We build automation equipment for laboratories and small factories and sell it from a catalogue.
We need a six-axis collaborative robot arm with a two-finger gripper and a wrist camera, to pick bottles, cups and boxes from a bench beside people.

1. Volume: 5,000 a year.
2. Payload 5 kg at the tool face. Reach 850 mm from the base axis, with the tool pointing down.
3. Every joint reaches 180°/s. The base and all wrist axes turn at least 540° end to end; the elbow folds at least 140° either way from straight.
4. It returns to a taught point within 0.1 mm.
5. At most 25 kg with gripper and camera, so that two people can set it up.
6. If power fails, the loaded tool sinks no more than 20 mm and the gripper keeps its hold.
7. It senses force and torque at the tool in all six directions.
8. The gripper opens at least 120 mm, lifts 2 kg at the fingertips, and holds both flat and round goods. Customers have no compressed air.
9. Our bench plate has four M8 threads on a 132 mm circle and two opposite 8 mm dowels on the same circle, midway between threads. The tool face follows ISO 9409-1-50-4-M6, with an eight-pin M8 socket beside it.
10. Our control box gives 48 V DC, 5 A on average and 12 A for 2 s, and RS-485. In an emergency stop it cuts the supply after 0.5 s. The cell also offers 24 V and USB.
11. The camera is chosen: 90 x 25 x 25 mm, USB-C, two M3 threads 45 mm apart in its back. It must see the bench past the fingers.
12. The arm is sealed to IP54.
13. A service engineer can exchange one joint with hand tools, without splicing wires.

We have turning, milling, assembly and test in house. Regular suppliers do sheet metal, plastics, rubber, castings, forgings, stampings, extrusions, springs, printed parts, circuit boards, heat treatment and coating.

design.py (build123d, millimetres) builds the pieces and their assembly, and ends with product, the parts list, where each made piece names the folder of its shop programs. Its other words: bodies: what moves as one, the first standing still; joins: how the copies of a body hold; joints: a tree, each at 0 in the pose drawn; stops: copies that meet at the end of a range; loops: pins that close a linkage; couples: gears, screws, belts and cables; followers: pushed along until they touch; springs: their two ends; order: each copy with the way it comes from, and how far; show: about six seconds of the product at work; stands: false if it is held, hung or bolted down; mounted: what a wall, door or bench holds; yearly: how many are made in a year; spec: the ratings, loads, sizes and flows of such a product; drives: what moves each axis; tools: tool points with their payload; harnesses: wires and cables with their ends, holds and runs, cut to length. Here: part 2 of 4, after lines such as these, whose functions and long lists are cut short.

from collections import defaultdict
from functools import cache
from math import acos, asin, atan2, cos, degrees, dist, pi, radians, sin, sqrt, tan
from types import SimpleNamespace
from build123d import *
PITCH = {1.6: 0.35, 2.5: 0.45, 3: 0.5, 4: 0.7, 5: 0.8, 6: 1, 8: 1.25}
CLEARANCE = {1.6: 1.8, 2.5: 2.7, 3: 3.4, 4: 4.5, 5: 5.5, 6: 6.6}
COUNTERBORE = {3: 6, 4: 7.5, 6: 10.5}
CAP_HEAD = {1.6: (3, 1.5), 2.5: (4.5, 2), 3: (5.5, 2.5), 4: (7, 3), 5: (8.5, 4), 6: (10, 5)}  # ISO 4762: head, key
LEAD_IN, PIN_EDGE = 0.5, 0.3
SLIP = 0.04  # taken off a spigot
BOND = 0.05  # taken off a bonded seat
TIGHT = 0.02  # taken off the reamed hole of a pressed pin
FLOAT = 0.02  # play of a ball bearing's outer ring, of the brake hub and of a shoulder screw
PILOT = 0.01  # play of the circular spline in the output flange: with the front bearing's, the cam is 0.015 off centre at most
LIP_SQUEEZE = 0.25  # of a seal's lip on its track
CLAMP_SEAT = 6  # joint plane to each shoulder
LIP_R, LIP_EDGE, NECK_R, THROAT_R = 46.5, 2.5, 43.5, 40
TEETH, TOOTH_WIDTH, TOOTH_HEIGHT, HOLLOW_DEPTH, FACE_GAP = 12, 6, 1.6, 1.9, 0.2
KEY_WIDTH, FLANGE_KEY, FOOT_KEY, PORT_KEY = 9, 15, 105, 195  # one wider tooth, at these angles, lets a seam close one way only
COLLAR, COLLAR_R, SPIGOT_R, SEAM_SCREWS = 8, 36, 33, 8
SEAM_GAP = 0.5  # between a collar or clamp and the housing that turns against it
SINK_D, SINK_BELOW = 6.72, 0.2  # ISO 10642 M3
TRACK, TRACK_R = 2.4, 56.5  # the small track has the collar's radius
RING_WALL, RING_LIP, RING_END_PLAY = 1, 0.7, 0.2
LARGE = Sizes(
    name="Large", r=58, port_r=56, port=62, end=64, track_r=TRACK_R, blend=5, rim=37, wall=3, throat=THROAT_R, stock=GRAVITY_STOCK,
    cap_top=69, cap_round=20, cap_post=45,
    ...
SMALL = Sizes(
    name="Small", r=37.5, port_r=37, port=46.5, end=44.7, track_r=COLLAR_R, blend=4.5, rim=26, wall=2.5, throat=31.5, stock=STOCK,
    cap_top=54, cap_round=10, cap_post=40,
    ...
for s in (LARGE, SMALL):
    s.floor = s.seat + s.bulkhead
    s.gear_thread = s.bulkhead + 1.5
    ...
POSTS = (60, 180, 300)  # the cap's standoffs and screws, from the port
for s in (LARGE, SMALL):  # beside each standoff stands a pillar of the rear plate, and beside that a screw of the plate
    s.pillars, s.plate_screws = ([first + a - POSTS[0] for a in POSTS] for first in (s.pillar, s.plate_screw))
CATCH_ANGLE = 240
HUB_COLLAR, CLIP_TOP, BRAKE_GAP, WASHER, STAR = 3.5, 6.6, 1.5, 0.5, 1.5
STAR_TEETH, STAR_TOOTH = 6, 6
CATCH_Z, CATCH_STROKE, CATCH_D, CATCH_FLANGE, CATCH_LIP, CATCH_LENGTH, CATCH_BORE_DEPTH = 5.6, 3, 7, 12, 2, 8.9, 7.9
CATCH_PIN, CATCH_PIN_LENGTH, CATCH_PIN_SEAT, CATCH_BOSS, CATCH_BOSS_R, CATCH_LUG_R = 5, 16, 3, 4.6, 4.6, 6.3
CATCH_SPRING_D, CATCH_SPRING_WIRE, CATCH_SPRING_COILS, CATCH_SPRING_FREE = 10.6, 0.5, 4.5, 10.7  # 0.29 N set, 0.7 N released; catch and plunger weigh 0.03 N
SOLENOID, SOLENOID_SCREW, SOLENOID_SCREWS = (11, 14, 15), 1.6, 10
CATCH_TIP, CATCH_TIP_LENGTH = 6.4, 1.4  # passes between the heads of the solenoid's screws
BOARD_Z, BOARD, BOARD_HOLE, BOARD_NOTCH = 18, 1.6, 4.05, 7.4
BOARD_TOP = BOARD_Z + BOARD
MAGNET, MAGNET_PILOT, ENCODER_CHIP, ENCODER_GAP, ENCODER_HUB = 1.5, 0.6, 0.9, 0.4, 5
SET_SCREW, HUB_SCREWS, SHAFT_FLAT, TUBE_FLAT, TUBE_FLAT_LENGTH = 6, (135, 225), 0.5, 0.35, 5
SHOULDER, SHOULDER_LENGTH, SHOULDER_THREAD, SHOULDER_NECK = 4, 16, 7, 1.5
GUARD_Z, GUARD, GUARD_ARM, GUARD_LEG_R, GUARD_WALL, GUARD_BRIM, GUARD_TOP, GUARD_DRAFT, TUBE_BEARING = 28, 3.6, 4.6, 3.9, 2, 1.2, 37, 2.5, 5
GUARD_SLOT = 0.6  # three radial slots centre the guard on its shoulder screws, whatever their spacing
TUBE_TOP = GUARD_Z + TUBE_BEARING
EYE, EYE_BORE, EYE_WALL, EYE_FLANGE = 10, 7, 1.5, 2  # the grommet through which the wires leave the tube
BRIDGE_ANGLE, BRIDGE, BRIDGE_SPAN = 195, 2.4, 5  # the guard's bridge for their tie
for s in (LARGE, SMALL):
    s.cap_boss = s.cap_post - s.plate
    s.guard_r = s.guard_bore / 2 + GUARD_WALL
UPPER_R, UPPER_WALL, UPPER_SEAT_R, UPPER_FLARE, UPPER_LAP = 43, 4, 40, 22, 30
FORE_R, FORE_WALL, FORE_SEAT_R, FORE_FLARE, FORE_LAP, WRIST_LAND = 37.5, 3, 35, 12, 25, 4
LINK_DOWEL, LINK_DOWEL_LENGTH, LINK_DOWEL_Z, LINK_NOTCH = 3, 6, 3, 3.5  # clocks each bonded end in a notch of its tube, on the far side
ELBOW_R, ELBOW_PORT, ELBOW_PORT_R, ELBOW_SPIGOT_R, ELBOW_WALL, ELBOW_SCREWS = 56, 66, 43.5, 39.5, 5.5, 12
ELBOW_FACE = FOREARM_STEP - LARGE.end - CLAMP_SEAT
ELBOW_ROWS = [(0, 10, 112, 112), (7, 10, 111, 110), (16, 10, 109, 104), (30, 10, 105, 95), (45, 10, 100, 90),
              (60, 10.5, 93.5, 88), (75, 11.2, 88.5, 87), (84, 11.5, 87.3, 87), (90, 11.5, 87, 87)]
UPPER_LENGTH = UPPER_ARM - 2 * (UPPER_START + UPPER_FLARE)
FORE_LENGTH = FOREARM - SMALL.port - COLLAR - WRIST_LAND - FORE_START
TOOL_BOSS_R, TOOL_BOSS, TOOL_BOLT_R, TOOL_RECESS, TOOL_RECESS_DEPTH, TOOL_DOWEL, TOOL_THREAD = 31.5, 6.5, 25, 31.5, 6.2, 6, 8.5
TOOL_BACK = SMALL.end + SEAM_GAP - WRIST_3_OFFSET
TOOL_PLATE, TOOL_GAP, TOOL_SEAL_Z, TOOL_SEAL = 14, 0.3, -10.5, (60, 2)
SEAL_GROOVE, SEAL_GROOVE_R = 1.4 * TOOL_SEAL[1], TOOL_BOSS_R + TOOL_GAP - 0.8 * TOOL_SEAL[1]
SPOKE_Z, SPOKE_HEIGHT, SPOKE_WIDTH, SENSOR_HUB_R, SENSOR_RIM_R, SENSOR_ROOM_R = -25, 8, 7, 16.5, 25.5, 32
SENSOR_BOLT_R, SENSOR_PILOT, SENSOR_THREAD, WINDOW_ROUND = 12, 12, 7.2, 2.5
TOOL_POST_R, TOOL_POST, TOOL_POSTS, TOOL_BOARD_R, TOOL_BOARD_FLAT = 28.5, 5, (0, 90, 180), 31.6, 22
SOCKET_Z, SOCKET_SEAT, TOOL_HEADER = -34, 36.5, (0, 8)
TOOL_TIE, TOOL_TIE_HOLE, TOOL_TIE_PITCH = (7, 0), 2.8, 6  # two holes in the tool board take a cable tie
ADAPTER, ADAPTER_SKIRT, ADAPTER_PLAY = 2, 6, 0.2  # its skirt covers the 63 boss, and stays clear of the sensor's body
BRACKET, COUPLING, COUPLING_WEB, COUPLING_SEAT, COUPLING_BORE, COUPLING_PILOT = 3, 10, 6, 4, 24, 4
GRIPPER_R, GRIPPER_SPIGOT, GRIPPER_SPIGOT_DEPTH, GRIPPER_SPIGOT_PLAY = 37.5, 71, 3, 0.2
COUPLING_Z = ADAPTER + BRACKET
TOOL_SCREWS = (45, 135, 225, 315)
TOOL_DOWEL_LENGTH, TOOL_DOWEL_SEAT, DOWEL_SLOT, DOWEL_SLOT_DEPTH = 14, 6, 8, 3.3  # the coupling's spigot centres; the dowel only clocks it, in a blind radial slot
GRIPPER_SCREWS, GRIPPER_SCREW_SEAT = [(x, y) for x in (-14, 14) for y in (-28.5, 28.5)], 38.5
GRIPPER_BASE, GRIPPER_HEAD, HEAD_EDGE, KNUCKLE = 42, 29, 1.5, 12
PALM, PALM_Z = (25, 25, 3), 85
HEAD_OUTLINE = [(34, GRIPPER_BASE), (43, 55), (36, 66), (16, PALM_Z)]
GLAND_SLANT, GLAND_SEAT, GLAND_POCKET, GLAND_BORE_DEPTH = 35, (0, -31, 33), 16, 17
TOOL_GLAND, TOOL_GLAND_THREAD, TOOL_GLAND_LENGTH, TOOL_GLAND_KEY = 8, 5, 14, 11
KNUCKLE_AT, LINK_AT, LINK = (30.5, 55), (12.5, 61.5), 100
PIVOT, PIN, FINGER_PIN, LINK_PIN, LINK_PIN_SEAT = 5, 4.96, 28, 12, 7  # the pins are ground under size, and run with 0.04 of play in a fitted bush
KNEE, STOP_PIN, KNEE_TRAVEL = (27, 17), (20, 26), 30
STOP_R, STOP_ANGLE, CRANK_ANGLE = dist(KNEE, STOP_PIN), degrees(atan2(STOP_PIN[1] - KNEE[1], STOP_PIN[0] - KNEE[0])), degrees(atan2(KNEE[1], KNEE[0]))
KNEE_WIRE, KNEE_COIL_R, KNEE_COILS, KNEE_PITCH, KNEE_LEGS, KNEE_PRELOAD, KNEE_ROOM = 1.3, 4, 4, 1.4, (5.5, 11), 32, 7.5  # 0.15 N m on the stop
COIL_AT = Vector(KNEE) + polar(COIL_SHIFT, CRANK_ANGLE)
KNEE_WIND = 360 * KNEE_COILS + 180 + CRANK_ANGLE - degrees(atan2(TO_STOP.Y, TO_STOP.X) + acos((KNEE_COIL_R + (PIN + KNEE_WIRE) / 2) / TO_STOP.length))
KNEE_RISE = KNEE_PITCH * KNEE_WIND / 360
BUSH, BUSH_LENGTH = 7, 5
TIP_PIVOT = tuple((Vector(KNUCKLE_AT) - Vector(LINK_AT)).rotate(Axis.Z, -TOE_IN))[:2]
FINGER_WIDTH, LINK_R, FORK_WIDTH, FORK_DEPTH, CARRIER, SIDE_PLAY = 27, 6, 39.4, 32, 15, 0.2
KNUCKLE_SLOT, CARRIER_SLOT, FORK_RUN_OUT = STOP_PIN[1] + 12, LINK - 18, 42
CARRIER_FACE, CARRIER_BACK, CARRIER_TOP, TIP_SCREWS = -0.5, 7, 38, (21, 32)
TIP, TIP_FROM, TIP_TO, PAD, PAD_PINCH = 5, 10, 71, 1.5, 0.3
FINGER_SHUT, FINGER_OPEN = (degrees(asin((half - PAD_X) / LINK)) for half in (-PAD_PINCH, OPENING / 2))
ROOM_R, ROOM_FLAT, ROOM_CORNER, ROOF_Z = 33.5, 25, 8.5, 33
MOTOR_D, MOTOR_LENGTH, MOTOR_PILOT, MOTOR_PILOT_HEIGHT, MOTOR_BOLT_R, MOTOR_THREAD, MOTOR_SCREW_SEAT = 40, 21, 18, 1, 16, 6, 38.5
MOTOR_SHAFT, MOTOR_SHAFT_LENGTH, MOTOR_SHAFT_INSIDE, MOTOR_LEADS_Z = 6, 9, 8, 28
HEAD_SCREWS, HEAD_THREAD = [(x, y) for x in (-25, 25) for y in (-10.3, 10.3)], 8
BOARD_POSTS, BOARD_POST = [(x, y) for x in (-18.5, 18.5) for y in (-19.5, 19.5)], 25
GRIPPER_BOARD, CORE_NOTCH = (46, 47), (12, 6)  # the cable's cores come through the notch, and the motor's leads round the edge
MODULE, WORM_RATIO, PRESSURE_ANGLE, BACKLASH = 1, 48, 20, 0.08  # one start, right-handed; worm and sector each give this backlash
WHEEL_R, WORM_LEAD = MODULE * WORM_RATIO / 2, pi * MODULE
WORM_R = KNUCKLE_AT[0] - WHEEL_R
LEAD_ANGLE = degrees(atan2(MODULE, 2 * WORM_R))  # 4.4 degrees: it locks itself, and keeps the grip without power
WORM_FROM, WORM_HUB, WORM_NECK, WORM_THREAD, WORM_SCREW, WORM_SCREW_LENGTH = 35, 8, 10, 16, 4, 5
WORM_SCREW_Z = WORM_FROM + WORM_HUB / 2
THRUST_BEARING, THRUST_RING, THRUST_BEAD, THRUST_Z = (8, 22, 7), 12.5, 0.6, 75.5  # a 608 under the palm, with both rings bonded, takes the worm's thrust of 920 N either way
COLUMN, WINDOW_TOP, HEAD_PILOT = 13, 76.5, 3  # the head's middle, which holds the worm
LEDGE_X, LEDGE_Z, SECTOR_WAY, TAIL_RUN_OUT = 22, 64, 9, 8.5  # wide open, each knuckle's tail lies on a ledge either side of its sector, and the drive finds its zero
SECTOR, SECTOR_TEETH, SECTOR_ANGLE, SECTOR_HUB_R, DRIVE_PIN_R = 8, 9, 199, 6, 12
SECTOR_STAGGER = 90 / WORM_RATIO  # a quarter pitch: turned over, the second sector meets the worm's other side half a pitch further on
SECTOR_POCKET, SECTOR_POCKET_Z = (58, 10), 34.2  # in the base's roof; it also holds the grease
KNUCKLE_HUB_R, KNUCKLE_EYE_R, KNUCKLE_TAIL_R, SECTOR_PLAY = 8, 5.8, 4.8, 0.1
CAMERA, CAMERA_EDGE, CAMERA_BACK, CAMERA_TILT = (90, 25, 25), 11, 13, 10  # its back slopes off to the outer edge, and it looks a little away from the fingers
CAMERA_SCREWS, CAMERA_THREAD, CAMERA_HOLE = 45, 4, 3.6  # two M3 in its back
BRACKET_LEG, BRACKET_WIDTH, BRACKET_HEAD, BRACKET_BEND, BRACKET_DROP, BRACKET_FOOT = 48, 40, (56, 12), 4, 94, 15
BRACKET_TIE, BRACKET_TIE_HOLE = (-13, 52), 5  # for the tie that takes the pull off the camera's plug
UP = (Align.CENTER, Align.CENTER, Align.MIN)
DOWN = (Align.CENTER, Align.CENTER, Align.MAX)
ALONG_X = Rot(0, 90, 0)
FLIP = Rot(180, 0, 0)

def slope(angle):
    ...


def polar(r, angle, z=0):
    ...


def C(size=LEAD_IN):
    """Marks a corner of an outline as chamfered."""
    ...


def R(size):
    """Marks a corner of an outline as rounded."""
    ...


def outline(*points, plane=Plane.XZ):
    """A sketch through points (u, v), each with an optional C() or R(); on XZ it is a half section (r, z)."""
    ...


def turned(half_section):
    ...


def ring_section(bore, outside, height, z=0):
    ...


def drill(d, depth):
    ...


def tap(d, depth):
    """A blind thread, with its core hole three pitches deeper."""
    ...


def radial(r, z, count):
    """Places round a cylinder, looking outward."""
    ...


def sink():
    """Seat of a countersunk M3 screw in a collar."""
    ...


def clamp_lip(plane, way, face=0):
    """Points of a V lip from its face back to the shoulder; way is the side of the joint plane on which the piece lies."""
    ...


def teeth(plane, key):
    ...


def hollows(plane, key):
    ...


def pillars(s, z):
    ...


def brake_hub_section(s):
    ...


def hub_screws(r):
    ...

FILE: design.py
def brake_hub(s):
    """Carries the slip clutch and the motor's encoder ring. With two set screws undone it slides off the shaft, and the wear parts come off its front."""
    with BuildPart() as hub:
        revolve(brake_hub_section(s))
        with Locations(*hub_screws(s.hub_flange / 2)):
            drill(3, (s.hub_flange - s.bearing_size[0]) / 2 + 1)
    return hub.part


def make_large_brake_hub():
    return brake_hub(LARGE)


def make_small_brake_hub():
    return brake_hub(SMALL)


def brake_star(s):
    root = s.friction / 2 + 1
    with BuildPart() as star:
        with BuildSketch() as flat:
            Circle(root)
            with PolarLocations(s.star_r / 2, STAR_TEETH, 180 / STAR_TEETH):
                RectangleRounded(s.star_r, STAR_TOOTH, 1)
            fillet([v for v in flat.vertices() if abs(Vector(v).length - root) < 0.01 and abs(v.Y) > 1], 2)
            Circle(s.hub / 2 + 0.1, mode=Mode.SUBTRACT)
        extrude(amount=STAR)
    return star.part


def make_large_brake_star():
    return brake_star(LARGE)


def make_small_brake_star():
    return brake_star(SMALL)


def make_large_friction_washer():
    return turned(ring_section(LARGE.hub + 0.8, LARGE.friction, WASHER))


def make_small_friction_washer():
    return turned(ring_section(SMALL.hub + 0.8, SMALL.friction, WASHER))


def catch_section():
    bore, neck = CATCH_PIN / 2 + 0.05, CATCH_LENGTH - CATCH_TIP_LENGTH
    return outline((0, CATCH_BORE_DEPTH), (bore, CATCH_BORE_DEPTH), (bore, 0), (CATCH_FLANGE / 2, 0, C(0.2)), (CATCH_FLANGE / 2, CATCH_LIP, C(0.2)),
                   (CATCH_D / 2, CATCH_LIP), (CATCH_D / 2, neck - LEAD_IN), (CATCH_TIP / 2, neck), (CATCH_TIP / 2, CATCH_LENGTH, C(0.3)), (0, CATCH_LENGTH))


def make_brake_catch():
    return turned(catch_section())


def make_catch_spring():
    return turned(ring_section(CATCH_SPRING_D - 2 * CATCH_SPRING_WIRE, CATCH_SPRING_D, CATCH_Z))


# ======== Boards and guard

def drive_board(s):
    with BuildPart() as board:
        Cylinder(s.board_r, BOARD, align=UP)
        split(bisect_by=Plane.YZ.offset(s.board_flat), keep=Keep.BOTTOM)  # the wires pass here
        Hole(s.tube / 2 + 1)
        with Locations(*pillars(s, 0)):
            Hole(BOARD_HOLE / 2)
        with BuildSketch():  # the cap's standoffs pass here
            with PolarLocations(s.board_r, len(POSTS), POSTS[0]):
                SlotCenterToCenter(2 * (s.board_r - s.post_r), BOARD_NOTCH)
        extrude(amount=BOARD, mode=Mode.SUBTRACT)
        with Locations(Rot(0, 0, CATCH_ANGLE) * Pos(s.catch_r, 0, 0)):
            Hole(CLEARANCE[2.5] / 2)  # for the solenoid's pin
            with GridLocations(0, SOLENOID_SCREWS, 1, 2):
                Hole(CLEARANCE[SOLENOID_SCREW] / 2)
    return board.part


def make_large_drive_board():
    return drive_board(LARGE)


def make_small_drive_board():
    return drive_board(SMALL)


def guard_room_section(s, stock=0):
    """The seat of the tube's ball bearing, the room for the grommet's flange, and its eye."""
    seat, shoulder, roof = (s.guard_bore + FLOAT) / 2, s.guard_bore / 2 - 1.2, GUARD_TOP - EYE_WALL
    return outline((0, GUARD_Z), (seat - stock / 2, GUARD_Z), (seat - stock, TUBE_TOP - stock), (shoulder, TUBE_TOP - stock), (shoulder - 0.2, roof, R(0.6)),
                   (EYE / 2, roof), (EYE / 2, GUARD_TOP), (0, GUARD_TOP))


def guard_outline(s):
    with BuildSketch(Plane.XY.offset(GUARD_Z)) as flat:
        Circle(s.guard_r + GUARD_BRIM)
        with PolarLocations(s.plate_r, len(POSTS), s.pillar):
            Circle(GUARD_LEG_R)
            Rectangle(s.plate_r, GUARD_ARM, align=(Align.MAX, Align.CENTER))
        with PolarLocations(s.bridge_r + BRIDGE / 2, 1, BRIDGE_ANGLE):
            Rectangle(s.bridge_r, BRIDGE_SPAN + 2 * BRIDGE, align=(Align.MAX, Align.CENTER))
        fillet([v for v in flat.vertices() if any(v in e.vertices() for e in flat.edges().filter_by(GeomType.LINE))], 0.8)
        with PolarLocations(s.bridge_r - BRIDGE, 1, BRIDGE_ANGLE):
            RectangleRounded(BRIDGE, BRIDGE_SPAN, 0.6, mode=Mode.SUBTRACT)
    return flat.sketch


def guard_body(s, stock=0):
    deck, foot = GUARD_Z + GUARD, BOARD_TOP - stock
    with BuildPart() as body:
        extrude(guard_outline(s), GUARD, taper=GUARD_DRAFT)
        fillet(body.faces().sort_by(Axis.Z)[-1].edges(), 0.3)
        revolve(outline((0, GUARD_Z), (s.guard_r + 0.7, GUARD_Z), (s.guard_r + 0.7, deck), (s.guard_r + 0.1, deck, R(0.5)), (s.guard_r - 0.1, GUARD_TOP, R(1.5)), (0, GUARD_TOP)))
        with Locations(*pillars(s, foot)):
            Cone(GUARD_LEG_R - (GUARD_Z - foot) * slope(GUARD_DRAFT), GUARD_LEG_R, GUARD_Z - foot, align=UP)
    return body.part


def encoder_guard(s):
    """A three-legged bridge over the output encoder. It carries the cable tube's ball bearing, the wires' grommet and their tie."""
    with BuildPart() as guard:
        add(guard_body(s))
        revolve(guard_room_section(s), mode=Mode.SUBTRACT)
        with BuildSketch(Plane.XY.offset(GUARD_TOP)):
            with Locations(*[Rot(0, 0, a) * Pos(s.plate_r, 0) for a in s.pillars]):
                SlotCenterToCenter(GUARD_SLOT, SHOULDER)
        extrude(amount=-GUARD_TOP, mode=Mode.SUBTRACT)
    return guard.part


def make_large_encoder_guard():
    return encoder_guard(LARGE)


def make_small_encoder_guard():
    return encoder_guard(SMALL)


# ======== Upper arm, elbow bend and forearm

def tube_section(r, wall, seat, lap, length):
    return outline((seat, 0, C()), (r, 0), (r, length), (seat, length, C()), (seat, length - lap - 1), (r - wall, length - lap - 2), (r - wall, lap + 2), (seat, lap + 1))


def upper_tube_section():
    return tube_section(UPPER_R, UPPER_WALL, UPPER_SEAT_R, UPPER_LAP, UPPER_LENGTH)


def forearm_tube_section():
    return tube_section(FORE_R, FORE_WALL, FORE_SEAT_R, FORE_LAP, FORE_LENGTH)


def dowel_seat(seat, shoulder, angle):
    return Rot(0, 0, angle) * Pos(seat, 0, shoulder + LINK_DOWEL_Z) * ALONG_X


UPPER_DOWEL, ELBOW_DOWEL, WRIST_DOWEL = dowel_seat(UPPER_SEAT_R, UPPER_FLARE, 180), dowel_seat(FORE_SEAT_R, FORE_FLARE, 180), dowel_seat(FORE_SEAT_R, WRIST_LAND, 0)


def link_tube(half_section, r, length):
    with BuildPart() as tube:
        revolve(half_section)
        with BuildSketch(Plane.YZ):
            with Locations((0, 0), (0, length)):
                SlotCenterToCenter(2 * LINK_NOTCH, LINK_DOWEL, rotation=90)
        extrude(amount=-r - 1, mode=Mode.SUBTRACT)
    return tube.part


def make_upper_tube():
    return link_tube(upper_tube_section(), UPPER_R, UPPER_LENGTH)


def make_forearm_tube():
    return link_tube(forearm_tube_section(), FORE_R, FORE_LENGTH)


def tube_flange_section(face=FACE_GAP):
    seat, end = UPPER_SEAT_R - BOND, UPPER_FLARE + UPPER_LAP
    return outline((THROAT_R, face), *clamp_lip(0, 1, face), (TRACK_R, CLAMP_SEAT), (TRACK_R, CLAMP_SEAT + 3.5, R(2)), (UPPER_R, UPPER_FLARE - 6, R(8)), (UPPER_R, UPPER_FLARE),
                   (seat, UPPER_FLARE), (seat, end, C(1)), (UPPER_SEAT_R - 4, end, C()), (UPPER_SEAT_R - 4, UPPER_FLARE - 4), (THROAT_R, CLAMP_SEAT))


def make_tube_flange():
    with BuildPart() as flange:
        revolve(tube_flange_section())
        add(teeth(0, PORT_KEY))
        with Locations(UPPER_DOWEL):
            drill(LINK_DOWEL - TIGHT, LINK_DOWEL_LENGTH)
    return flange.part


@cache
def elbow_body(wall=0):
    corner = Vector(ELBOW_PORT, 0, ELBOW_FACE - CLAMP_SEAT)
    with BuildPart() as bend:
        for angle, inner, length, width in ELBOW_ROWS:
            across, a, b = Vector(1, 0, 0).rotate(Axis.Y, -angle), length / 2 - wall, width / 2 - wall
            with BuildSketch(Plane(corner - across * (inner + length / 2), x_dir=across, z_dir=across.rotate(Axis.Y, 90))):
                with BuildLine():
                    for start in (45, 135, 225, 315):
                        turns = [radians(start + 15 * k) for k in range(7)]
                        Spline([(a * cos(t), b * sin(t)) for t in turns], tangents=[(-a * sin(t), b * cos(t)) for t in turns[::6]])
                make_face()
        loft()
    return bend.part


@cache
def elbow_room():
    """The cored inside, which narrows to the clamp's throat."""
    shoulder = ELBOW_FACE - CLAMP_SEAT
    with BuildPart() as room:
        add(elbow_body(ELBOW_WALL))
        revolve(outline((THROAT_R - 2, shoulder + 1), (THROAT_R - 2, shoulder - 4), (ELBOW_R, shoulder - 10), (ELBOW_R, shoulder + 1)).rotate(Axis.Z, 90), mode=Mode.SUBTRACT)
    return room.part


def elbow_lip_section():
    return outline((THROAT_R, ELBOW_FACE), *clamp_lip(ELBOW_FACE, -1), (THROAT_R, ELBOW_FACE - CLAMP_SEAT))


def elbow_collar_section():
    r, end = ELBOW_PORT_R - RING_WALL, ELBOW_PORT + COLLAR
    return outline((ELBOW_SPIGOT_R, ELBOW_PORT), (r, ELBOW_PORT), (r, end), (ELBOW_SPIGOT_R, end, C()))


def make_elbow_bend():
    with BuildPart() as bend:
        add(elbow_body())
        add(elbow_room(), mode=Mode.SUBTRACT)
        revolve(elbow_lip_section())
        revolve(ALONG_X * elbow_collar_section(), Axis.X)
        add(hollows(ELBOW_FACE, FLANGE_KEY), mode=Mode.SUBTRACT)
        with Locations(*[ALONG_X * at for at in radial(ELBOW_PORT_R - RING_WALL, ELBOW_PORT + COLLAR / 2, ELBOW_SCREWS)]):
            sink()
    return bend.part


def forearm_end_section(spigot, land, rim):
    """z = 0 is the shoulder against the collar; the spigot lies below it, the tube above."""
    seat, end = FORE_SEAT_R - BOND, land + FORE_LAP
    flare = [(rim, 0.2), (rim, 2.5, R(1.5)), (FORE_R, land - 4, R(8))] if rim > FORE_R else [(rim, 0.2), (rim, SEAM_GAP + TRACK), (FORE_R, SEAM_GAP + TRACK, C(0.3))]
    return outline((spigot - 5.5, -COLLAR, C()), (spigot - SLIP / 2, -COLLAR, C()), (spigot - SLIP / 2, 0.2), *flare, (FORE_R, land), (seat, land), (seat, end, C(1)),
                   (FORE_SEAT_R - 3, end, C()), (FORE_SEAT_R - 3, 6), (spigot - 5.5, 1))


def elbow_end_section():
    return forearm_end_section(ELBOW_SPIGOT_R, FORE_FLARE, ELBOW_PORT_R)


def wrist_end_section():
    return forearm_end_section(SPIGOT_R, WRIST_LAND, COLLAR_R)


def forearm_end(half_section, spigot, screws, dowel):
    with BuildPart() as end:
        revolve(half_section)
        with Locations(*radial(spigot, -COLLAR / 2, screws)):
            drill(3, 7)
        with Locations(dowel):
            drill(LINK_DOWEL - TIGHT, LINK_DOWEL_LENGTH)
    return end.part


def make_forearm_elbow_end():
    return forearm_end(elbow_end_section(), ELBOW_SPIGOT_R, ELBOW_SCREWS, ELBOW_DOWEL)


def make_forearm_wrist_end():
    return forearm_end(wrist_end_section(), SPIGOT_R, SEAM_SCREWS, WRIST_DOWEL)


# ======== Tool end

def sensor_body_section():
    shoulder, front, bore = TOOL_BACK + COLLAR, SPOKE_Z + SPOKE_HEIGHT, TOOL_BOSS_R + TOOL_GAP
    return outline((SENSOR_PILOT / 2, SPOKE_Z), (SENSOR_ROOM_R, SPOKE_Z), (SENSOR_ROOM_R, shoulder), (SPIGOT_R, shoulder), (SPIGOT_R, TOOL_BACK, C()), (COLLAR_R, TOOL_BACK),
                   (COLLAR_R, shoulder), (SMALL.r, shoulder, C(1.1)), (SMALL.r, -TOOL_BOSS, C(1)), (bore, -TOOL_BOSS, C(0.8)), (bore, front), (SENSOR_PILOT / 2, front, C()))


def sensor_window():
    """One of the four windows between the measuring spokes."""
    with BuildSketch() as window:
        Circle(SENSOR_RIM_R)
        Circle(SENSOR_HUB_R, mode=Mode.SUBTRACT)
        with Locations((SPOKE_WIDTH / 2, SPOKE_WIDTH / 2)):
            Rectangle(SENSOR_RIM_R, SENSOR_RIM_R, align=(Align.MIN, Align.MIN), mode=Mode.INTERSECT)
        fillet(window.vertices(), WINDOW_ROUND)
    return window.sketch


SOCKET_AT = Pos(0, -SOCKET_SEAT, SOCKET_Z) * Rot(90, 0, 0)


def make_sensor_body():
    with BuildPart() as body:
        revolve(sensor_body_section())
        for angle in (0, 90, 180, 270):
            extrude(Pos(0, 0, SPOKE_Z) * Rot(0, 0, angle) * sensor_window(), SPOKE_HEIGHT, mode=Mode.SUBTRACT)
        with PolarLocations(SENSOR_BOLT_R, 6):
            Hole(CLEARANCE[4] / 2)
        with Locations(*[polar(TOOL_POST_R, a) for a in TOOL_POSTS]):
            Hole(2.5 / 2)
        with Locations(*radial(COLLAR_R, TOOL_BACK + COLLAR / 2, SEAM_SCREWS)):
            sink()
        with Locations(SOCKET_AT):
            Cylinder(11 / 2, 2, align=UP, mode=Mode.SUBTRACT)
            drill(8, 7)  # M8 x 0.5 for the tool socket
    return body.part


def tool_flange_section():
    hub, pilot, groove, half = SPOKE_Z + SPOKE_HEIGHT, (SENSOR_PILOT - SLIP) / 2, SEAL_GROOVE_R, SEAL_GROOVE / 2
    return outline((0, hub - 3), (pilot, hub - 3, C()), (pilot, hub), (SENSOR_HUB_R, hub), (SENSOR_HUB_R, -TOOL_PLATE, R(1)), (TOOL_BOSS_R, -TOOL_PLATE, C()),
                   (TOOL_BOSS_R, TOOL_SEAL_Z - half), (groove, TOOL_SEAL_Z - half), (groove, TOOL_SEAL_Z + half), (TOOL_BOSS_R, TOOL_SEAL_Z + half),
                   (TOOL_BOSS_R, 0, C()), (TOOL_RECESS / 2, 0, C()), (TOOL_RECESS / 2, -TOOL_RECESS_DEPTH), (0, -TOOL_RECESS_DEPTH))


def make_tool_flange():
    with BuildPart() as flange:
        revolve(tool_flange_section())
        with PolarLocations(TOOL_BOLT_R, 4, 45):
            tap(6, TOOL_THREAD)
        with Locations((0, -TOOL_BOLT_R, 0)):
            drill(TOOL_DOWEL, TOOL_RECESS_DEPTH)
            drill(TOOL_DOWEL - 0.2, TOOL_RECESS_DEPTH + 1)
        with Locations(Pos(0, 0, SPOKE_Z + SPOKE_HEIGHT) * FLIP):
            with PolarLocations(SENSOR_BOLT_R, 6):
                tap(4, SENSOR_THREAD)
    return flange.part


def make_tool_board():
    with BuildPart() as board:
        Cylinder(TOOL_BOARD_R, BOARD, align=UP)
        split(bisect_by=Plane((0, TOOL_BOARD_FLAT, 0), z_dir=(0, -1, 0)))
        with Locations(*[polar(TOOL_POST_R, -a) for a in TOOL_POSTS]):
            Hole(CLEARANCE[2.5] / 2)
        with Locations(TOOL_TIE):
            with GridLocations(0, TOOL_TIE_PITCH, 1, 2):
                Hole(TOOL_TIE_HOLE / 2)
    return board.part


# ======== Gripper and camera mount

def adapter_section():
    hole, boss = TOOL_RECESS / 2 + 0.5, TOOL_BOSS_R + ADAPTER_PLAY / 2
    return outline((hole, 0), (boss, 0), (boss, -ADAPTER_SKIRT, C()), (GRIPPER_R, -ADAPTER_SKIRT, C()), (GRIPPER_R, ADAPTER, C(0.3)), (hole, ADAPTER))


def mount_holes():
    """Where the tool face's four screws and its dowel pass."""
    return [polar(TOOL_BOLT_R, a) for a in sorted((*TOOL_SCREWS, 180))]


def make_flange_adapter():
    """Widens the tool face to the 75 of bracket and coupling."""
    with BuildPart() as adapter:
        revolve(adapter_section())
        with Locations(*mount_holes()):
            Hole(CLEARANCE[6] / 2)
    return adapter.part


def coupling_section():
    spigot, bore, tip = (TOOL_RECESS - SLIP) / 2, COUPLING_BORE / 2, -COUPLING_Z - COUPLING_PILOT
    return outline((bore, tip), (spigot, tip, C()), (spigot, 0), (GRIPPER_R, 0, C()), (GRIPPER_R, COUPLING, C(0.3)),
                   (GRIPPER_SPIGOT / 2, COUPLING, C(0.3)), (GRIPPER_SPIGOT / 2, COUPLING_WEB), (bore, COUPLING_WEB))


def dowel_slot():
    with BuildSketch() as slot:
        with Locations((-TOOL_BOLT_R, 0)):
            SlotOverall(DOWEL_SLOT, TOOL_DOWEL + FLOAT)
    return slot.sketch


def make_gripper_coupling():
    with BuildPart() as coupling:
        revolve(coupling_section())
        with Locations((0, 0, COUPLING_WEB)):
            with PolarLocations(TOOL_BOLT_R, len(TOOL_SCREWS), TOOL_SCREWS[0]):
                CounterBoreHole(CLEARANCE[6] / 2, COUNTERBORE[6] / 2, COUPLING_WEB - COUPLING_SEAT)
            with Locations(*GRIPPER_SCREWS):
                Hole(4 / 2)
        extrude(dowel_slot(), DOWEL_SLOT_DEPTH, mode=Mode.SUBTRACT)
    return coupling.part


def bracket_ring(arm):
    """The part of the camera bracket that lies under the coupling, with its arm out to y = arm."""
    with BuildSketch() as flat:
        Circle(GRIPPER_R)
        Rectangle(BRACKET_WIDTH, arm, align=(Align.CENTER, Align.MIN))
        fillet([v for v in flat.vertices() if 1 < v.Y < GRIPPER_R], 4)
        Circle(TOOL_RECESS / 2 + 0.5, mode=Mode.SUBTRACT)
        with Locations(*mount_holes()):
            Circle(CLEARANCE[6] / 2, mode=Mode.SUBTRACT)
    return flat.sketch


def bracket_leg(start, end):
    """The leg of the camera bracket, between two distances from the tool face."""
    with BuildSketch() as flat:
        with Locations((0, start)):
            Rectangle(BRACKET_WIDTH, end - start, align=(Align.CENTER, Align.MIN))
        with Locations(BRACKET_TIE):
            Circle(BRACKET_TIE_HOLE / 2, mode=Mode.SUBTRACT)
    return flat.sketch


def bracket_foot():
    """The foot on which the camera's back lies, from the end of its bend outward."""
    with BuildSketch() as flat:
        with Locations((0, BRACKET_FOOT)):
            RectangleRounded(*BRACKET_HEAD, 3)
            Rectangle(BRACKET_WIDTH, BRACKET_FOOT, align=(Align.CENTER, Align.MAX))
            with GridLocations(CAMERA_SCREWS, 0, 2, 1):
                Circle(CAMERA_HOLE / 2, mode=Mode.SUBTRACT)
        fillet([v for v in flat.vertices() if abs(abs(v.X) - BRACKET_WIDTH / 2) < 0.01 and v.Y > 1], 3)
    return flat.sketch


# Where the two bends begin and end
BRACKET_ARM, LEG_START = BRACKET_LEG - BRACKET_BEND, BRACKET + BRACKET_BEND
LEG_END, FOOT_START = BRACKET_DROP - LEG_START, BRACKET_LEG + LEG_START
BRACKET_FOOT_AT = Pos(0, FOOT_START, LEG_END) * Rot(-CAMERA_TILT, 0, 0) * Pos(0, 0, LEG_START)


def make_camera_bracket():
    with BuildPart() as bracket:
        extrude(bracket_ring(BRACKET_ARM), BRACKET)
        revolve(bracket.faces().sort_by(Axis.Y)[-1], Axis((0, BRACKET_ARM, LEG_START), (1, 0, 0)), 90)
        extrude(Plane.XZ.offset(-BRACKET_LEG) * bracket_leg(LEG_START, LEG_END), BRACKET, dir=(0, 1, 0))
        revolve(bracket.faces().sort_by(Axis.Z)[-1], Axis((0, FOOT_START, LEG_END), (-1, 0, 0)), 90 + CAMERA_TILT)
        extrude(BRACKET_FOOT_AT * bracket_foot(), -BRACKET)
    return bracket.part


def gripper_base_section():
    spigot, pilot, bore, top = (GRIPPER_SPIGOT - GRIPPER_SPIGOT_PLAY) / 2, (THRUST_BEARING[1] - FLOAT) / 2, (MOTOR_PILOT + SLIP) / 2, GRIPPER_BASE + HEAD_PILOT
    return outline((ROOM_FLAT - 1, 0), (spigot, 0, C()), (spigot, GRIPPER_SPIGOT_DEPTH), (GRIPPER_R, GRIPPER_SPIGOT_DEPTH, C(0.3)), (GRIPPER_R, GRIPPER_BASE, R(1.5)),
                   (pilot, GRIPPER_BASE), (pilot, top, C()), (bore, top), (bore, ROOF_Z), (ROOM_FLAT - 1, ROOF_Z))


def motor_room():
    """The room in the gripper's base; its flats leave a wall for the four long screws and the gland."""
    with BuildSketch() as room:
        Circle(ROOM_R)
        Rectangle(2 * ROOM_R + 2, 2 * ROOM_FLAT, mode=Mode.INTERSECT)
        fillet([v for v in room.vertices() if abs(v.Y) > 1], ROOM_CORNER)
    return room.sketch


def motor_screws(z):
    return [polar(MOTOR_BOLT_R, a, z) for a in range(45, 360, 90)]


GLAND_AT = Pos(GLAND_SEAT) * Rot(GLAND_SLANT, 0, 0)

def make_gripper_base():
    with BuildPart() as cup:
        revolve(gripper_base_section())
        extrude(motor_room(), ROOF_Z, mode=Mode.SUBTRACT)
        with BuildSketch(Plane.XY.offset(SECTOR_POCKET_Z)):
            SlotOverall(*SECTOR_POCKET)
        extrude(amount=GRIPPER_BASE, mode=Mode.SUBTRACT)
        for d, spots in ((4, [(*at, GRIPPER_SCREW_SEAT) for at in GRIPPER_SCREWS]), (3, motor_screws(MOTOR_SCREW_SEAT))):
            with Locations(*spots):
                Hole(CLEARANCE[d] / 2)
                Cylinder(COUNTERBORE[d] / 2, GRIPPER_BASE, align=UP, mode=Mode.SUBTRACT)
        with Locations(*HEAD_SCREWS):
            Hole(CLEARANCE[4] / 2)
        with Locations(*[Pos(*at, ROOF_Z) * FLIP for at in BOARD_POSTS]):
            tap(2.5, 6)
        with Locations(GLAND_AT):
            Cylinder(GLAND_POCKET / 2, GLAND_POCKET, align=UP, mode=Mode.SUBTRACT)
            drill(TOOL_GLAND, TOOL_GLAND_THREAD + 2)
            drill(TOOL_GLAND - PITCH[TOOL_GLAND], GLAND_BORE_DEPTH)
    return cup.part


def make_gripper_board():
    with BuildPart() as board:
        with BuildSketch():
            RectangleRounded(*GRIPPER_BOARD, 4)
            with Locations((0, GRIPPER_BOARD[1] / 2)):
                RectangleRounded(CORE_NOTCH[0], 2 * CORE_NOTCH[1], 2, mode=Mode.SUBTRACT)
        extrude(amount=BOARD)
        with Locations(*BOARD_POSTS):
            Hole(CLEARANCE[2.5] / 2)
    return board.part


def head_outline():
    side = [HEAD_OUTLINE[0], *[(x, z, R(5)) for x, z in HEAD_OUTLINE[1:]]]
    return outline(*side, *[(-p[0], *p[1:]) for p in side[::-1]])


def head_window():
    """Where the sectors reach through the head's middle to the worm."""
    half = SECTOR_WAY / 2
    return outline((-half, WINDOW_TOP, R(4.4)), (half, WINDOW_TOP, R(4.4)), (half, KNUCKLE_AT[1]), (-half, KNUCKLE_AT[1]), plane=Plane.YZ)


def on_cheeks(x, z):
    """A place on both sides of both of the head's cheeks, looking outward."""
    return [Pos(u * x, v * GRIPPER_HEAD / 2, z) * Rot(-90 * v, 0, 0) for v in (1, -1) for u in (1, -1)]


def make_gripper_head():
    _, outside, width = THRUST_BEARING
    seat, floor = (outside + FLOAT) / 2, THRUST_Z + width
    with BuildPart() as head:
        extrude(head_outline(), GRIPPER_HEAD / 2, both=True)
        for side in (1, -1):
            chamfer([e for e in head.faces().sort_by(Axis.Y)[::side][-1].edges() if e.center().Z > GRIPPER_BASE + 1], HEAD_EDGE)
        with Locations((0, 0, GRIPPER_BASE)):
            Box(2 * GRIPPER_R, KNUCKLE + 2 * SIDE_PLAY, LEDGE_Z - GRIPPER_BASE, align=UP, mode=Mode.SUBTRACT)  # under the ledges
            for inner, gap in ((LEDGE_X, KNUCKLE + 2 * SIDE_PLAY), (COLUMN, SECTOR_WAY)):  # the knuckles and their sectors swing here
                with GridLocations(2 * inner + GRIPPER_R, 0, 2, 1):
                    Box(GRIPPER_R, gap, PALM_Z, align=UP, mode=Mode.SUBTRACT)
        extrude(head_window(), COLUMN + 1, both=True, mode=Mode.SUBTRACT)
        revolve(outline((0, GRIPPER_BASE), (seat + LEAD_IN, GRIPPER_BASE), (seat, GRIPPER_BASE + LEAD_IN), (seat, floor), (seat - 3, floor), (seat - 3, floor + 0.5), (0, floor + 0.5)),
                mode=Mode.SUBTRACT)
        pivots([(way * KNUCKLE_AT[0], KNUCKLE_AT[1]) for way in (1, -1)], BUSH)
        with Locations(*on_cheeks(*LINK_AT)):
            drill(PIN - TIGHT, LINK_PIN_SEAT)
            drill(PIVOT - 0.2, LINK_PIN_SEAT + 0.5)
        with Locations(*[Pos(*at, GRIPPER_BASE) * FLIP for at in HEAD_SCREWS]):
            tap(4, HEAD_THREAD)
    return head.part


def make_palm_pad():
    with BuildPart() as pad:
        with BuildSketch():
            RectangleRounded(*PALM[:2], 3)
        extrude(amount=PALM[2])
    return pad.part


def worm_section():
    """The worm before its thread is cut: hub, thread with bevelled ends between two necks, and journal."""
    tip, neck, journal, bore = WORM_R + MODULE, WORM_NECK / 2, (THRUST_BEARING[0] - FLOAT) / 2, MOTOR_SHAFT / 2
    hub, low, high, top = WORM_FROM + WORM_HUB, KNUCKLE_AT[1] - WORM_THREAD / 2, KNUCKLE_AT[1] + WORM_THREAD / 2, THRUST_Z + THRUST_BEARING[2] - 0.5
    return outline((0, hub), (bore - 0.1, hub), (bore - 0.1, hub - 0.5), (bore, hub - 0.5), (bore, WORM_FROM, C(0.3)), (tip, WORM_FROM, C()), (tip, hub), (neck, hub),
                   (neck, low), (tip, low + tip - neck), (tip, high - tip + neck), (neck, high), (neck, THRUST_Z), (journal, THRUST_Z), (journal, top, C()), (0, top))


def worm_groove(r):
    """The width of the worm's groove at a radius."""
    return WORM_LEAD / 2 + BACKLASH + 2 * (r - WORM_R) * slope(PRESSURE_ANGLE)


WORM_ROOT_R = WORM_R - 1.25 * MODULE
WORM_SCREW_AT = Pos(WORM_R + MODULE, 0, WORM_SCREW_Z) * ALONG_X


def make_gripper_worm():
    """On +x the middle of a groove lies level with the knuckles' pivots."""
    turns = range(-3, 3)
    side = [(r, worm_groove(r) / 2) for r in (WORM_ROOT_R, WORM_R + 1.2 * MODULE)]
    with BuildPart() as groove:
        with BuildLine():
            Helix(WORM_LEAD, WORM_LEAD, WORM_R)
        sweep(outline(*side, *[(r, -z) for r, z in side[::-1]]), is_frenet=True)
    with BuildPart() as worm:
        revolve(worm_section().rotate(Axis.Z, 90))
        for k in turns:
            add(Pos(0, 0, KNUCKLE_AT[1] + k * WORM_LEAD) * groove.part, mode=Mode.SUBTRACT)
        with Locations(WORM_SCREW_AT):
            drill(WORM_SCREW, WORM_R)
    return worm.part


def sector_outline():
    """The sector before hobbing: a hub, and a fan that ends in the middle of a gap on each side."""
    tip, half = WHEEL_R + MODULE, 180 * SECTOR_TEETH / WORM_RATIO
    touch = half + degrees(acos(SECTOR_HUB_R / tip))
    with BuildSketch() as flat:
        with BuildLine():
            rim = CenterArc((0, 0), tip, SECTOR_STAGGER - half, 2 * half)
            hub = CenterArc((0, 0), SECTOR_HUB_R, SECTOR_STAGGER + touch, 360 - 2 * touch)
            Line(rim @ 1, hub @ 0)
            Line(hub @ 1, rim @ 0)
        make_face()
    return flat.sketch


def tooth_gap():
    """The gap between two involute teeth, on +x."""
    involute = lambda r: tan(a := acos(WHEEL_R * cos(radians(PRESSURE_ANGLE)) / r)) - a
    half = lambda r: degrees((WORM_LEAD / 2 + BACKLASH) / (2 * WHEEL_R) + involute(r) - involute(WHEEL_R))
    with BuildSketch() as gap:
        with BuildLine():
            left, right = (ThreePointArc(*[polar(r, way * half(r)) for r in (WHEEL_R - 1.25 * MODULE, WHEEL_R, WHEEL_R + 1.2 * MODULE)], mode=Mode.PRIVATE) for way in (1, -1))
            add([left, right])
            Line(left @ 0, right @ 0)
            Line(left @ 1, right @ 1)
        make_face()
    return gap.sketch


def make_worm_sector():
    twist = degrees(SECTOR * slope(LEAD_ANGLE) / WHEEL_R)
    with BuildPart() as gap:
        loft([Pos(0, 0, end * SECTOR) * Rot(0, 0, end * twist) * tooth_gap() for end in (-0.6, 0.6)], ruled=True)
    with BuildPart() as sector:
        extrude(sector_outline(), SECTOR / 2, both=True)
        add([gap.part.rotate(Axis.Z, SECTOR_STAGGER + (k - SECTOR_TEETH / 2) * 360 / WORM_RATIO) for k in range(SECTOR_TEETH + 1)], mode=Mode.SUBTRACT)
        with Locations((0, 0), (DRIVE_PIN_R, 0)):
            Hole(PIVOT / 2)
    return sector.part


DRIVE_PIN = polar(DRIVE_PIN_R, SECTOR_ANGLE)[:2]
STOP_START = tuple(Vector(KNEE) + polar(STOP_R, STOP_ANGLE - KNEE_TRAVEL))[:2]
ALONG_CRANK = Rot(0, 90 - CRANK_ANGLE, 0)
SECTOR_FORK, SPRING_FORK = SECTOR_HUB_R + 1, COIL_AT.length - KNEE_COIL_R - KNEE_WIRE / 2  # floors of the knuckle's two slots, along its crank


def knuckle_outline():
    """Straights that touch the rounds of hub, knee, stop slot and tail, and on the tail a flat for the head's ledges."""
    rounds = [((0, 0), KNUCKLE_HUB_R), (KNEE, KNUCKLE_EYE_R), (STOP_START, KNUCKLE_TAIL_R), (STOP_PIN, KNUCKLE_EYE_R), (DRIVE_PIN, KNUCKLE_TAIL_R)]
    corners = []
    for (a, first), (b, second) in zip(rounds, rounds[1:] + rounds[:1]):
        outward = degrees(atan2(b[1] - a[1], b[0] - a[0]) - acos((first - second) / dist(a, b)))
        corners += [Vector(a) + polar(first, outward), Vector(b) + polar(second, outward)]
    with BuildSketch(Plane.XZ) as flat:
        with BuildLine():
            for k, (_, r) in enumerate(rounds):
                RadiusArc(corners[2 * k - 1], corners[2 * k], -r)
                Line(corners[2 * k], corners[2 * k + 1])
        make_face()
        with Locations(Rot(0, 0, FINGER_OPEN) * Pos((COLUMN + LEDGE_X) / 2 - KNUCKLE_AT[0], LEDGE_Z + TAIL_RUN_OUT - KNUCKLE_AT[1])):
            SlotCenterToCenter(LEDGE_X - COLUMN + 1, 2 * TAIL_RUN_OUT, mode=Mode.SUBTRACT)
    return flat.sketch


def stop_slot():
    with BuildSketch(Plane.XZ) as slot:
        with BuildLine(mode=Mode.PRIVATE):
            travel = CenterArc(KNEE, STOP_R, STOP_ANGLE - KNEE_TRAVEL, KNEE_TRAVEL)
        SlotArc(travel, PIVOT + 0.1)
    return slot.sketch


def make_gripper_knuckle():
    """The finger's crank: one fork holds the worm sector on two pins, the other the knee spring."""
    with BuildPart() as knuckle:
        extrude(knuckle_outline(), KNUCKLE / 2, both=True)
        extrude(stop_slot(), KNUCKLE, both=True, mode=Mode.SUBTRACT)
        pivots([(0, 0), DRIVE_PIN])
        pivots([KNEE], PIVOT)
        for floor, width, align in ((SECTOR_FORK, SECTOR + SECTOR_PLAY, DOWN), (SPRING_FORK, KNEE_ROOM, UP)):
            with Locations(ALONG_CRANK * Pos(0, 0, floor)):
                Box(FORK_RUN_OUT, width, FORK_RUN_OUT, align=align, mode=Mode.SUBTRACT)
    return knuckle.part


def bar_outline(points, r):
    """A bar of half width r with round ends, through points of the finger's plane."""
    with BuildSketch(Plane.XZ) as bar:
        for a, b in zip(points, points[1:]):
            SlotCenterPoint(((a[0] + b[0]) / 2, (a[1] + b[1]) / 2), b, 2 * r)
        for x, z in points[1:-1]:
            fillet(bar.vertices().sort_by_distance((x + r, z, 0))[0], 10)
    return bar.sketch


def pivots(points, d=PIN - TIGHT):
    with Locations(*[Pos(x, 0, z) * Rot(90, 0, 0) for x, z in points]):
        Hole(d / 2)


def fork_slot(width, floor, way):
    """The slot of a fork, open toward +z or -z."""
    half = width / 2 + SIDE_PLAY
    return outline((-half, floor, R(4.5)), (half, floor, R(4.5)), (half, floor + FORK_RUN_OUT * way), (-half, floor + FORK_RUN_OUT * way), plane=Plane.YZ)


def make_outer_link():
    with BuildPart() as link:
        extrude(bar_outline([KNEE, STOP_PIN, (0, LINK)], LINK_R), FINGER_WIDTH / 2, both=True)
        extrude(fork_slot(KNUCKLE, KNUCKLE_SLOT, -1), 50, both=True, mode=Mode.SUBTRACT)
        extrude(fork_slot(CARRIER, CARRIER_SLOT, 1), 50, both=True, mode=Mode.SUBTRACT)
        pivots([KNEE, STOP_PIN, (0, LINK)])
    return link.part


KNEE_LEG_AT = [Pos(KNEE_COIL_R, 0, 0) * Rot(90, 0, 0), Rot(0, 0, KNEE_WIND) * Pos(KNEE_COIL_R, 0, KNEE_RISE) * Rot(-90, 0, 0)]


def make_knee_spring():
    """Wound about z; the short leg lies on the knuckle, the long one on the stop pin."""
    with BuildPart() as spring:
        revolve(ring_section(2 * KNEE_COIL_R - KNEE_PITCH, 2 * KNEE_COIL_R + KNEE_PITCH, KNEE_RISE + KNEE_PITCH, -KNEE_PITCH / 2).rotate(Axis.Z, 180))
        for at, length in zip(KNEE_LEG_AT, KNEE_LEGS):
            with Locations(at):
                Cylinder(KNEE_WIRE / 2, length, align=UP)
    return spring.part


def inner_link_front():
    """The inner link seen from the work: wide where it straddles the case."""
    side = [(FORK_WIDTH / 2, -LINK_R - 1), (FORK_WIDTH / 2, FORK_DEPTH + 4), (FINGER_WIDTH / 2, FORK_DEPTH + 20, R(8)), (FINGER_WIDTH / 2, LINK + LINK_R + 1)]
    return outline(*side, *[(-p[0], *p[1:]) for p in side[::-1]], plane=Plane.YZ)


def make_inner_link():
    with BuildPart() as link:
        extrude(bar_outline([(0, 0), (0, LINK)], LINK_R), FORK_WIDTH, both=True)
        extrude(inner_link_front(), 50, both=True, mode=Mode.INTERSECT)
        extrude(fork_slot(GRIPPER_HEAD, FORK_DEPTH, -1), 50, both=True, mode=Mode.SUBTRACT)
        extrude(fork_slot(CARRIER, CARRIER_SLOT, 1), 50, both=True, mode=Mode.SUBTRACT)
        pivots([(0, 0)], BUSH)
        pivots([(0, LINK)])
    return link.part


def make_dowel(d, length):
    return turned(outline((0, 0), (d / 2, 0, C(PIN_EDGE)), (d / 2, length, C(PIN_EDGE)), (0, length)))


def make_finger_pin():
    return make_dowel(PIN, FINGER_PIN)


def make_link_pin():
    return make_dowel(PIN, LINK_PIN)


def carrier_outline():
    with BuildSketch(Plane.XZ) as flat:
        SlotCenterPoint((TIP_PIVOT[0] / 2, TIP_PIVOT[1] / 2), TIP_PIVOT, 2 * LINK_R)
        Polygon((CARRIER_FACE, 0), (CARRIER_BACK, 0), (CARRIER_BACK, CARRIER_TOP - 2), (CARRIER_BACK - 2, CARRIER_TOP), (CARRIER_FACE, CARRIER_TOP), align=None)
        fillet(flat.vertices().sort_by_distance((CARRIER_BACK, LINK_R - 2, 0))[0], 4)
        fillet(flat.vertices().sort_by_distance((CARRIER_FACE, LINK_R, 0))[0], 3.5)
    return flat.sketch


def make_tip_carrier():
    with BuildPart() as carrier:
        extrude(carrier_outline(), CARRIER / 2, both=True)
        pivots([(0, 0), TIP_PIVOT], BUSH)
        with Locations(*[Pos(CARRIER_BACK, 0, z) * ALONG_X for z in TIP_SCREWS]):
            Hole(CLEARANCE[3] / 2)
    return carrier.part


def tip_outline():
    with BuildSketch() as flat:
        with Locations((0, (TIP_FROM + TIP_TO) / 2)):
            RectangleRounded(FINGER_WIDTH, TIP_TO - TIP_FROM, 3)
    return flat.sketch


def make_fingertip():
    with BuildPart() as tip:
        extrude(tip_outline(), TIP)
        with Locations(*[(0, y) for y in TIP_SCREWS]):
            Hole(3 / 2)
    return tip.part


def make_finger_pad():
    with BuildPart() as pad:
        extrude(tip_outline(), PAD)
    return pad.part


# ======== Bought parts

def race(s, r):
    """Points of the V track in which the crossed rollers run."""
    middle = (s.ring_face + s.seat - s.brim) / 2 + 1
    half = s.spline / 3
    return [(r, middle - half), (r + half, middle), (r, middle + half)]


def make_bearing_outer_ring(s):
    """Outer ring of the gear unit's crossed roller bearing."""
    r, rim, back = s.race_r + 0.1, s.gear_r - SLIP / 2, s.seat - s.brim
    with BuildPart() as ring:
        revolve(outline((r + 2, s.ring_face), (r + 2, s.ring_face + 3), (r, s.ring_face + 3), *race(s, r), (r, back), (rim, back), (rim, s.ring_face)))
        with PolarLocations(s.bolt_r, s.bolts, 180 / s.bolts):
            Hole(CLEARANCE[s.bolt] / 2)
    return ring.part


def make_bearing_inner_ring(s):
    front, back = s.gear_face + s.spline, s.seat - s.brim - 0.5
    return turned(outline((s.pitch_r + 0.8, front), (s.race_r, front), *race(s, s.race_r), (s.race_r, back), (s.pitch_r + 0.8, back)))


def make_flexspline(s):
    wall, rim = 0.5, s.gear_r - SLIP / 2
    with BuildPart() as hat:
        revolve(outline((s.pitch_r - wall, s.gear_face + 0.5), (s.pitch_r, s.gear_face + 0.5), (s.pitch_r, s.seat - 1, R(1)), (s.race_r + 1, s.seat - 1), (s.race_r + 1, s.seat - s.brim),
                        (rim, s.seat - s.brim), (rim, s.seat, C()), (s.race_r + 1, s.seat), (s.race_r + 1, s.seat - wall), (s.pitch_r - wall, s.seat - wall, R(1.5))))
        with PolarLocations(s.bolt_r, s.bolts, 180 / s.bolts):
            Hole(CLEARANCE[s.bolt] / 2)
    return hat.part


def make_circular_spline(s):
    rim, back = s.spline_r - PILOT / 2, s.gear_face + s.spline
    with BuildPart() as ring:
        revolve(outline((s.pitch_r + 0.1, s.gear_face), (rim, s.gear_face, C()), (rim, back), (s.pitch_r + 0.1, back)))
        with PolarLocations(s.out_r, s.bolts):
            Hole(s.bolt / 2)
    return ring.part


def eased_ring(bore, outside, height, z=0, edge=0.3):
    return turned(outline((bore / 2, z, C(edge)), (outside / 2, z, C(edge)), (outside / 2, z + height, C(edge)), (bore / 2, z + height, C(edge))))


def make_wave_generator(s):
    return eased_ring(s.cam_bore, 2 * s.pitch_r - 1.2, s.spline, s.gear_face)


def make_lip_seal(shaft, outside, width, oversize=0):
    r, rim = shaft / 2, (outside + oversize) / 2
    third, lip = (rim - r) / 3, r - LIP_SQUEEZE
    return turned(outline((rim, 0, C(0.3)), (rim, width, C(0.3)), (r + third, width), (lip, 0.3 * width), (lip, 0.2 * width),
                          (r + third, 0.1 * width), (r + 1.5 * third, 0.7 * width), (rim - third, 0.7 * width), (rim - third, 0)))


def make_stator_stack(s):
    with BuildPart() as stack:
        add(eased_ring(s.stator_bore, s.stator, s.stack))
        with PolarLocations(s.stator_bore / 2, 18, 10):
            Box(2.4, 1.2, s.stack, align=UP, mode=Mode.SUBTRACT)
    return stack.part


def make_stator_windings(s):
    inner, outer = s.stator_bore + 2.6, s.stator - 2 * s.stator_rim
    with BuildPart() as windings:
        for z, way in ((0, -1), (s.stack, 1)):
            end = z + way * s.winding
            revolve(outline((inner / 2, z), (outer / 2, z), (outer / 2, end, C(1.2)), (inner / 2, end, C(1.2))))
            with Locations((0, 0, end)):
                with PolarLocations((inner + outer) / 4, 18, 10):
                    Box((outer - inner) / 2 + 2, 0.9, 1.5 * s.winding, mode=Mode.SUBTRACT)
    return windings.part


def make_rotor(s):
    outside = s.stator_bore - 1.2
    with BuildPart() as rotor:
        add(eased_ring(s.rotor_bore, outside, s.stack + 4, -2))
        with Locations((0, 0, -2)):
            with PolarLocations(outside / 2, 16, 11.25):
                Box(4, 0.5, s.stack + 4, align=UP, mode=Mode.SUBTRACT)
    return rotor.part


def ball_ring(seat, land, width, bead=0):
    track = [(land, width / 3), (land + (bead or width / 6), width / 2), (land, 2 * width / 3)]
    return turned(outline((seat, 0, C(0.3)), (land, 0), *track, (land, width), (seat, width, C(0.3))))


def make_tube_bearing_inner(s):
    return ball_ring(s.journal / 2, s.tube_ring / 2, TUBE_BEARING)


def make_tube_bearing_outer(s):
    return ball_ring(s.guard_bore / 2, s.tube_ring / 2 + 0.2, TUBE_BEARING)


def make_ball_bearing_inner(s):
    return ball_ring(s.bearing_size[0] / 2, s.inner_ring / 2, s.bearing_size[2])


def make_ball_bearing_outer(s):
    return ball_ring(s.bearing_size[1] / 2, s.inner_ring / 2 + 0.2, s.bearing_size[2])


def make_wave_spring(bore, outside, gap, strip, preload=0.1):
    with BuildPart() as spring:
        for k in range(12):
            for step in (k, k + 1):
                with BuildSketch(Plane.XZ.rotated((0, 0, 30 * step + 15))):
                    with Locations((bore / 2 - 1, gap + preload - strip if step % 4 > 1 else -preload)):
                        Rectangle((outside - bore) / 2 + 2, strip, align=(Align.MIN, Align.MIN))
            loft(ruled=True)
        revolve(ring_section(bore, outside, gap + 2, -1), mode=Mode.INTERSECT)
    return spring.part


def make_circlip(s):
    """DIN 471, sprung into its groove, whose floor it grips."""
    thick, groove, back, lug, gap = s.clip
    inner, across = groove / 2 - TIGHT, gap / 2 + 2
    with BuildPart() as ring:
        with BuildSketch():
            with Locations((0, 0.2 * back)):
                Circle(inner + 0.8 * back)
            with Locations((-across, -0.6 * inner), (across, -0.6 * inner)):
                Rectangle(4, inner + lug, align=(Align.CENTER, Align.MAX))
            Circle(inner + lug, mode=Mode.INTERSECT)
            Circle(inner, mode=Mode.SUBTRACT)
            Rectangle(gap, inner + 2 * lug, align=(Align.CENTER, Align.MAX), mode=Mode.SUBTRACT)
            down = sqrt((inner + lug - 2) ** 2 - across ** 2)
            with Locations((-across, -down), (across, -down)):
                Circle(1, mode=Mode.SUBTRACT)
        extrude(amount=thick)
    return ring.part


def make_motor_encoder_ring(s):
    return eased_ring(*s.magnet, MAGNET, edge=0.2)


def make_output_encoder_ring(s):
    """A magnet ring on a hub. Its gap is set with a feeler, and its set screw bears on the tube's flat, so it goes back at the same angle."""
    bore, hub, top = s.journal / 2, s.journal / 2 + SET_SCREW, MAGNET + ENCODER_HUB
    with BuildPart() as ring:
        revolve(outline((bore, 0, C(0.3)), (s.magnet[1] / 2, 0, C(0.2)), (s.magnet[1] / 2, MAGNET, C(0.2)), (hub, MAGNET), (hub, top, C(0.3)), (bore, top)))
        with Locations(Pos(-hub, 0, MAGNET + ENCODER_HUB / 2) * Rot(0, -90, 0)):
            drill(3, SET_SCREW + 1)
    return ring.part


def make_set_screw(d=3, length=SET_SCREW):
    with BuildPart() as screw:
        revolve(outline((0, -length), (d / 2, -length, C(0.12 * d)), (d / 2, 0), (0, 0)))
        key_socket(0, d / 2, d / 2)
    return screw.part


def make_solenoid():
    with BuildPart() as case:
        Box(*SOLENOID, align=UP)
        fillet(case.edges().filter_by(Axis.Z), 2)
        with Locations((0, -SOLENOID[1] / 2 - 1.7)):
            Box(5, 3.4, 4, align=UP)  # terminals, soldered to the board
        revolve(outline((0, 0), (1.1, 0), (1.1, 2), (2.05, 2), (2.05, 11 + CATCH_STROKE), (0, 11 + CATCH_STROKE)), mode=Mode.SUBTRACT)
        with GridLocations(0, SOLENOID_SCREWS, 1, 2):
            Cylinder(SOLENOID_SCREW / 2, 4.5, align=UP, mode=Mode.SUBTRACT)
    return case.part


def make_solenoid_plunger():
    tip = CATCH_Z + CATCH_LENGTH - BOARD_Z - BOARD
    return turned(outline((0, tip), (1, tip), (1, 2), (2, 2), (2, 11), (0, 11)))


def key_socket(z, key, depth):
    with BuildSketch(Plane.XY.offset(z)) as hexagon:
        RegularPolygon(key / 2, 6, major_radius=False)
    extrude(hexagon.sketch, -depth, mode=Mode.SUBTRACT)


def make_cap_screw(d, length):
    head, key = CAP_HEAD[d]
    with BuildPart() as screw:
        revolve(outline((0, -length), (d / 2, -length, C(0.12 * d)), (d / 2, 0), (head / 2, 0), (head / 2, d, C(0.1 * d)), (0, d)))
        key_socket(d, key, 0.55 * d)
    return screw.part


def make_shoulder_screw():
    shoulder, neck, tip = (SHOULDER - FLOAT) / 2, -SHOULDER_LENGTH - SHOULDER_NECK, -SHOULDER_LENGTH - SHOULDER_THREAD
    with BuildPart() as screw:
        revolve(outline((0, tip), (1.5, tip, C(0.3)), (1.5, neck), (1.1, neck), (1.1, -SHOULDER_LENGTH), (shoulder, -SHOULDER_LENGTH, C(0.12)), (shoulder, 0),
                        (3.5, 0), (3.5, 3, C(0.3)), (0, 3)))
        key_socket(3, 2, 1.5)
    return screw.part


def make_eye_grommet():
    bore, rim, low = EYE_BORE / 2, EYE / 2 + EYE_FLANGE, -EYE_WALL - EYE_FLANGE
    return turned(outline((bore, low, R(0.4)), (rim, low, R(0.8)), (rim, -EYE_WALL, R(0.8)), (EYE / 2, -EYE_WALL), (EYE / 2, 0), (rim, 0, R(0.8)),
                          (rim, EYE_FLANGE, R(0.8)), (bore, EYE_FLANGE, R(0.4))))


def make_button_screw(length):
    with BuildPart() as screw:
        revolve(outline((0, -length), (1.5, -length, C(0.36)), (1.5, 0), (2.85, 0), (2.85, 0.25), (2.3, 1.2, R(2)), (1.2, 1.65), (0, 1.65)))
        key_socket(1.65, 2, 1)
    return screw.part


def make_countersunk_screw(length):
    with BuildPart() as screw:
        revolve(outline((0, -length), (1.5, -length, C(0.3)), (1.5, 1.5 - SINK_D / 2), (SINK_D / 2, 0), (0, 0)))
        key_socket(0, 2, 1.3)
    return screw.part


def make_standoff(d, flats, length, stud, depth):
    with BuildPart() as post:
        with BuildSketch():
            RegularPolygon(flats / 2, 6, major_radius=False, rotation=30)
        extrude(amount=length)
        Cylinder(d / 2, stud, align=DOWN)
        with Locations((0, 0, length)):
            drill(d, depth)
    return post.part


def make_pivot_bush():
    """Drawn as sold; its seat closes it to 5 x 7."""
    return eased_ring(PIVOT + TIGHT, BUSH + TIGHT, BUSH_LENGTH, edge=0.2)


def make_gland(cable, d, thread_length, length, key):
    with BuildPart() as gland:
        revolve(outline((cable / 2, -thread_length), (d / 2, -thread_length), (d / 2, length, R(3 * d / 16)), (cable / 2, length)))
        for start, height in ((0, 0.24), (0.38, 0.43)):  # hexagons of body and cap nut, as shares of the length
            with BuildSketch(Plane.XY.offset(start * length)):
                RegularPolygon(key / 2, 6, major_radius=False)
                Circle(cable / 2, mode=Mode.SUBTRACT)
            extrude(amount=height * length)
    return gland.part


def make_tool_seal():
    with BuildPart() as ring:
        Torus(sum(TOOL_SEAL) / 2, TOOL_SEAL[1] / 2)
    return ring.part
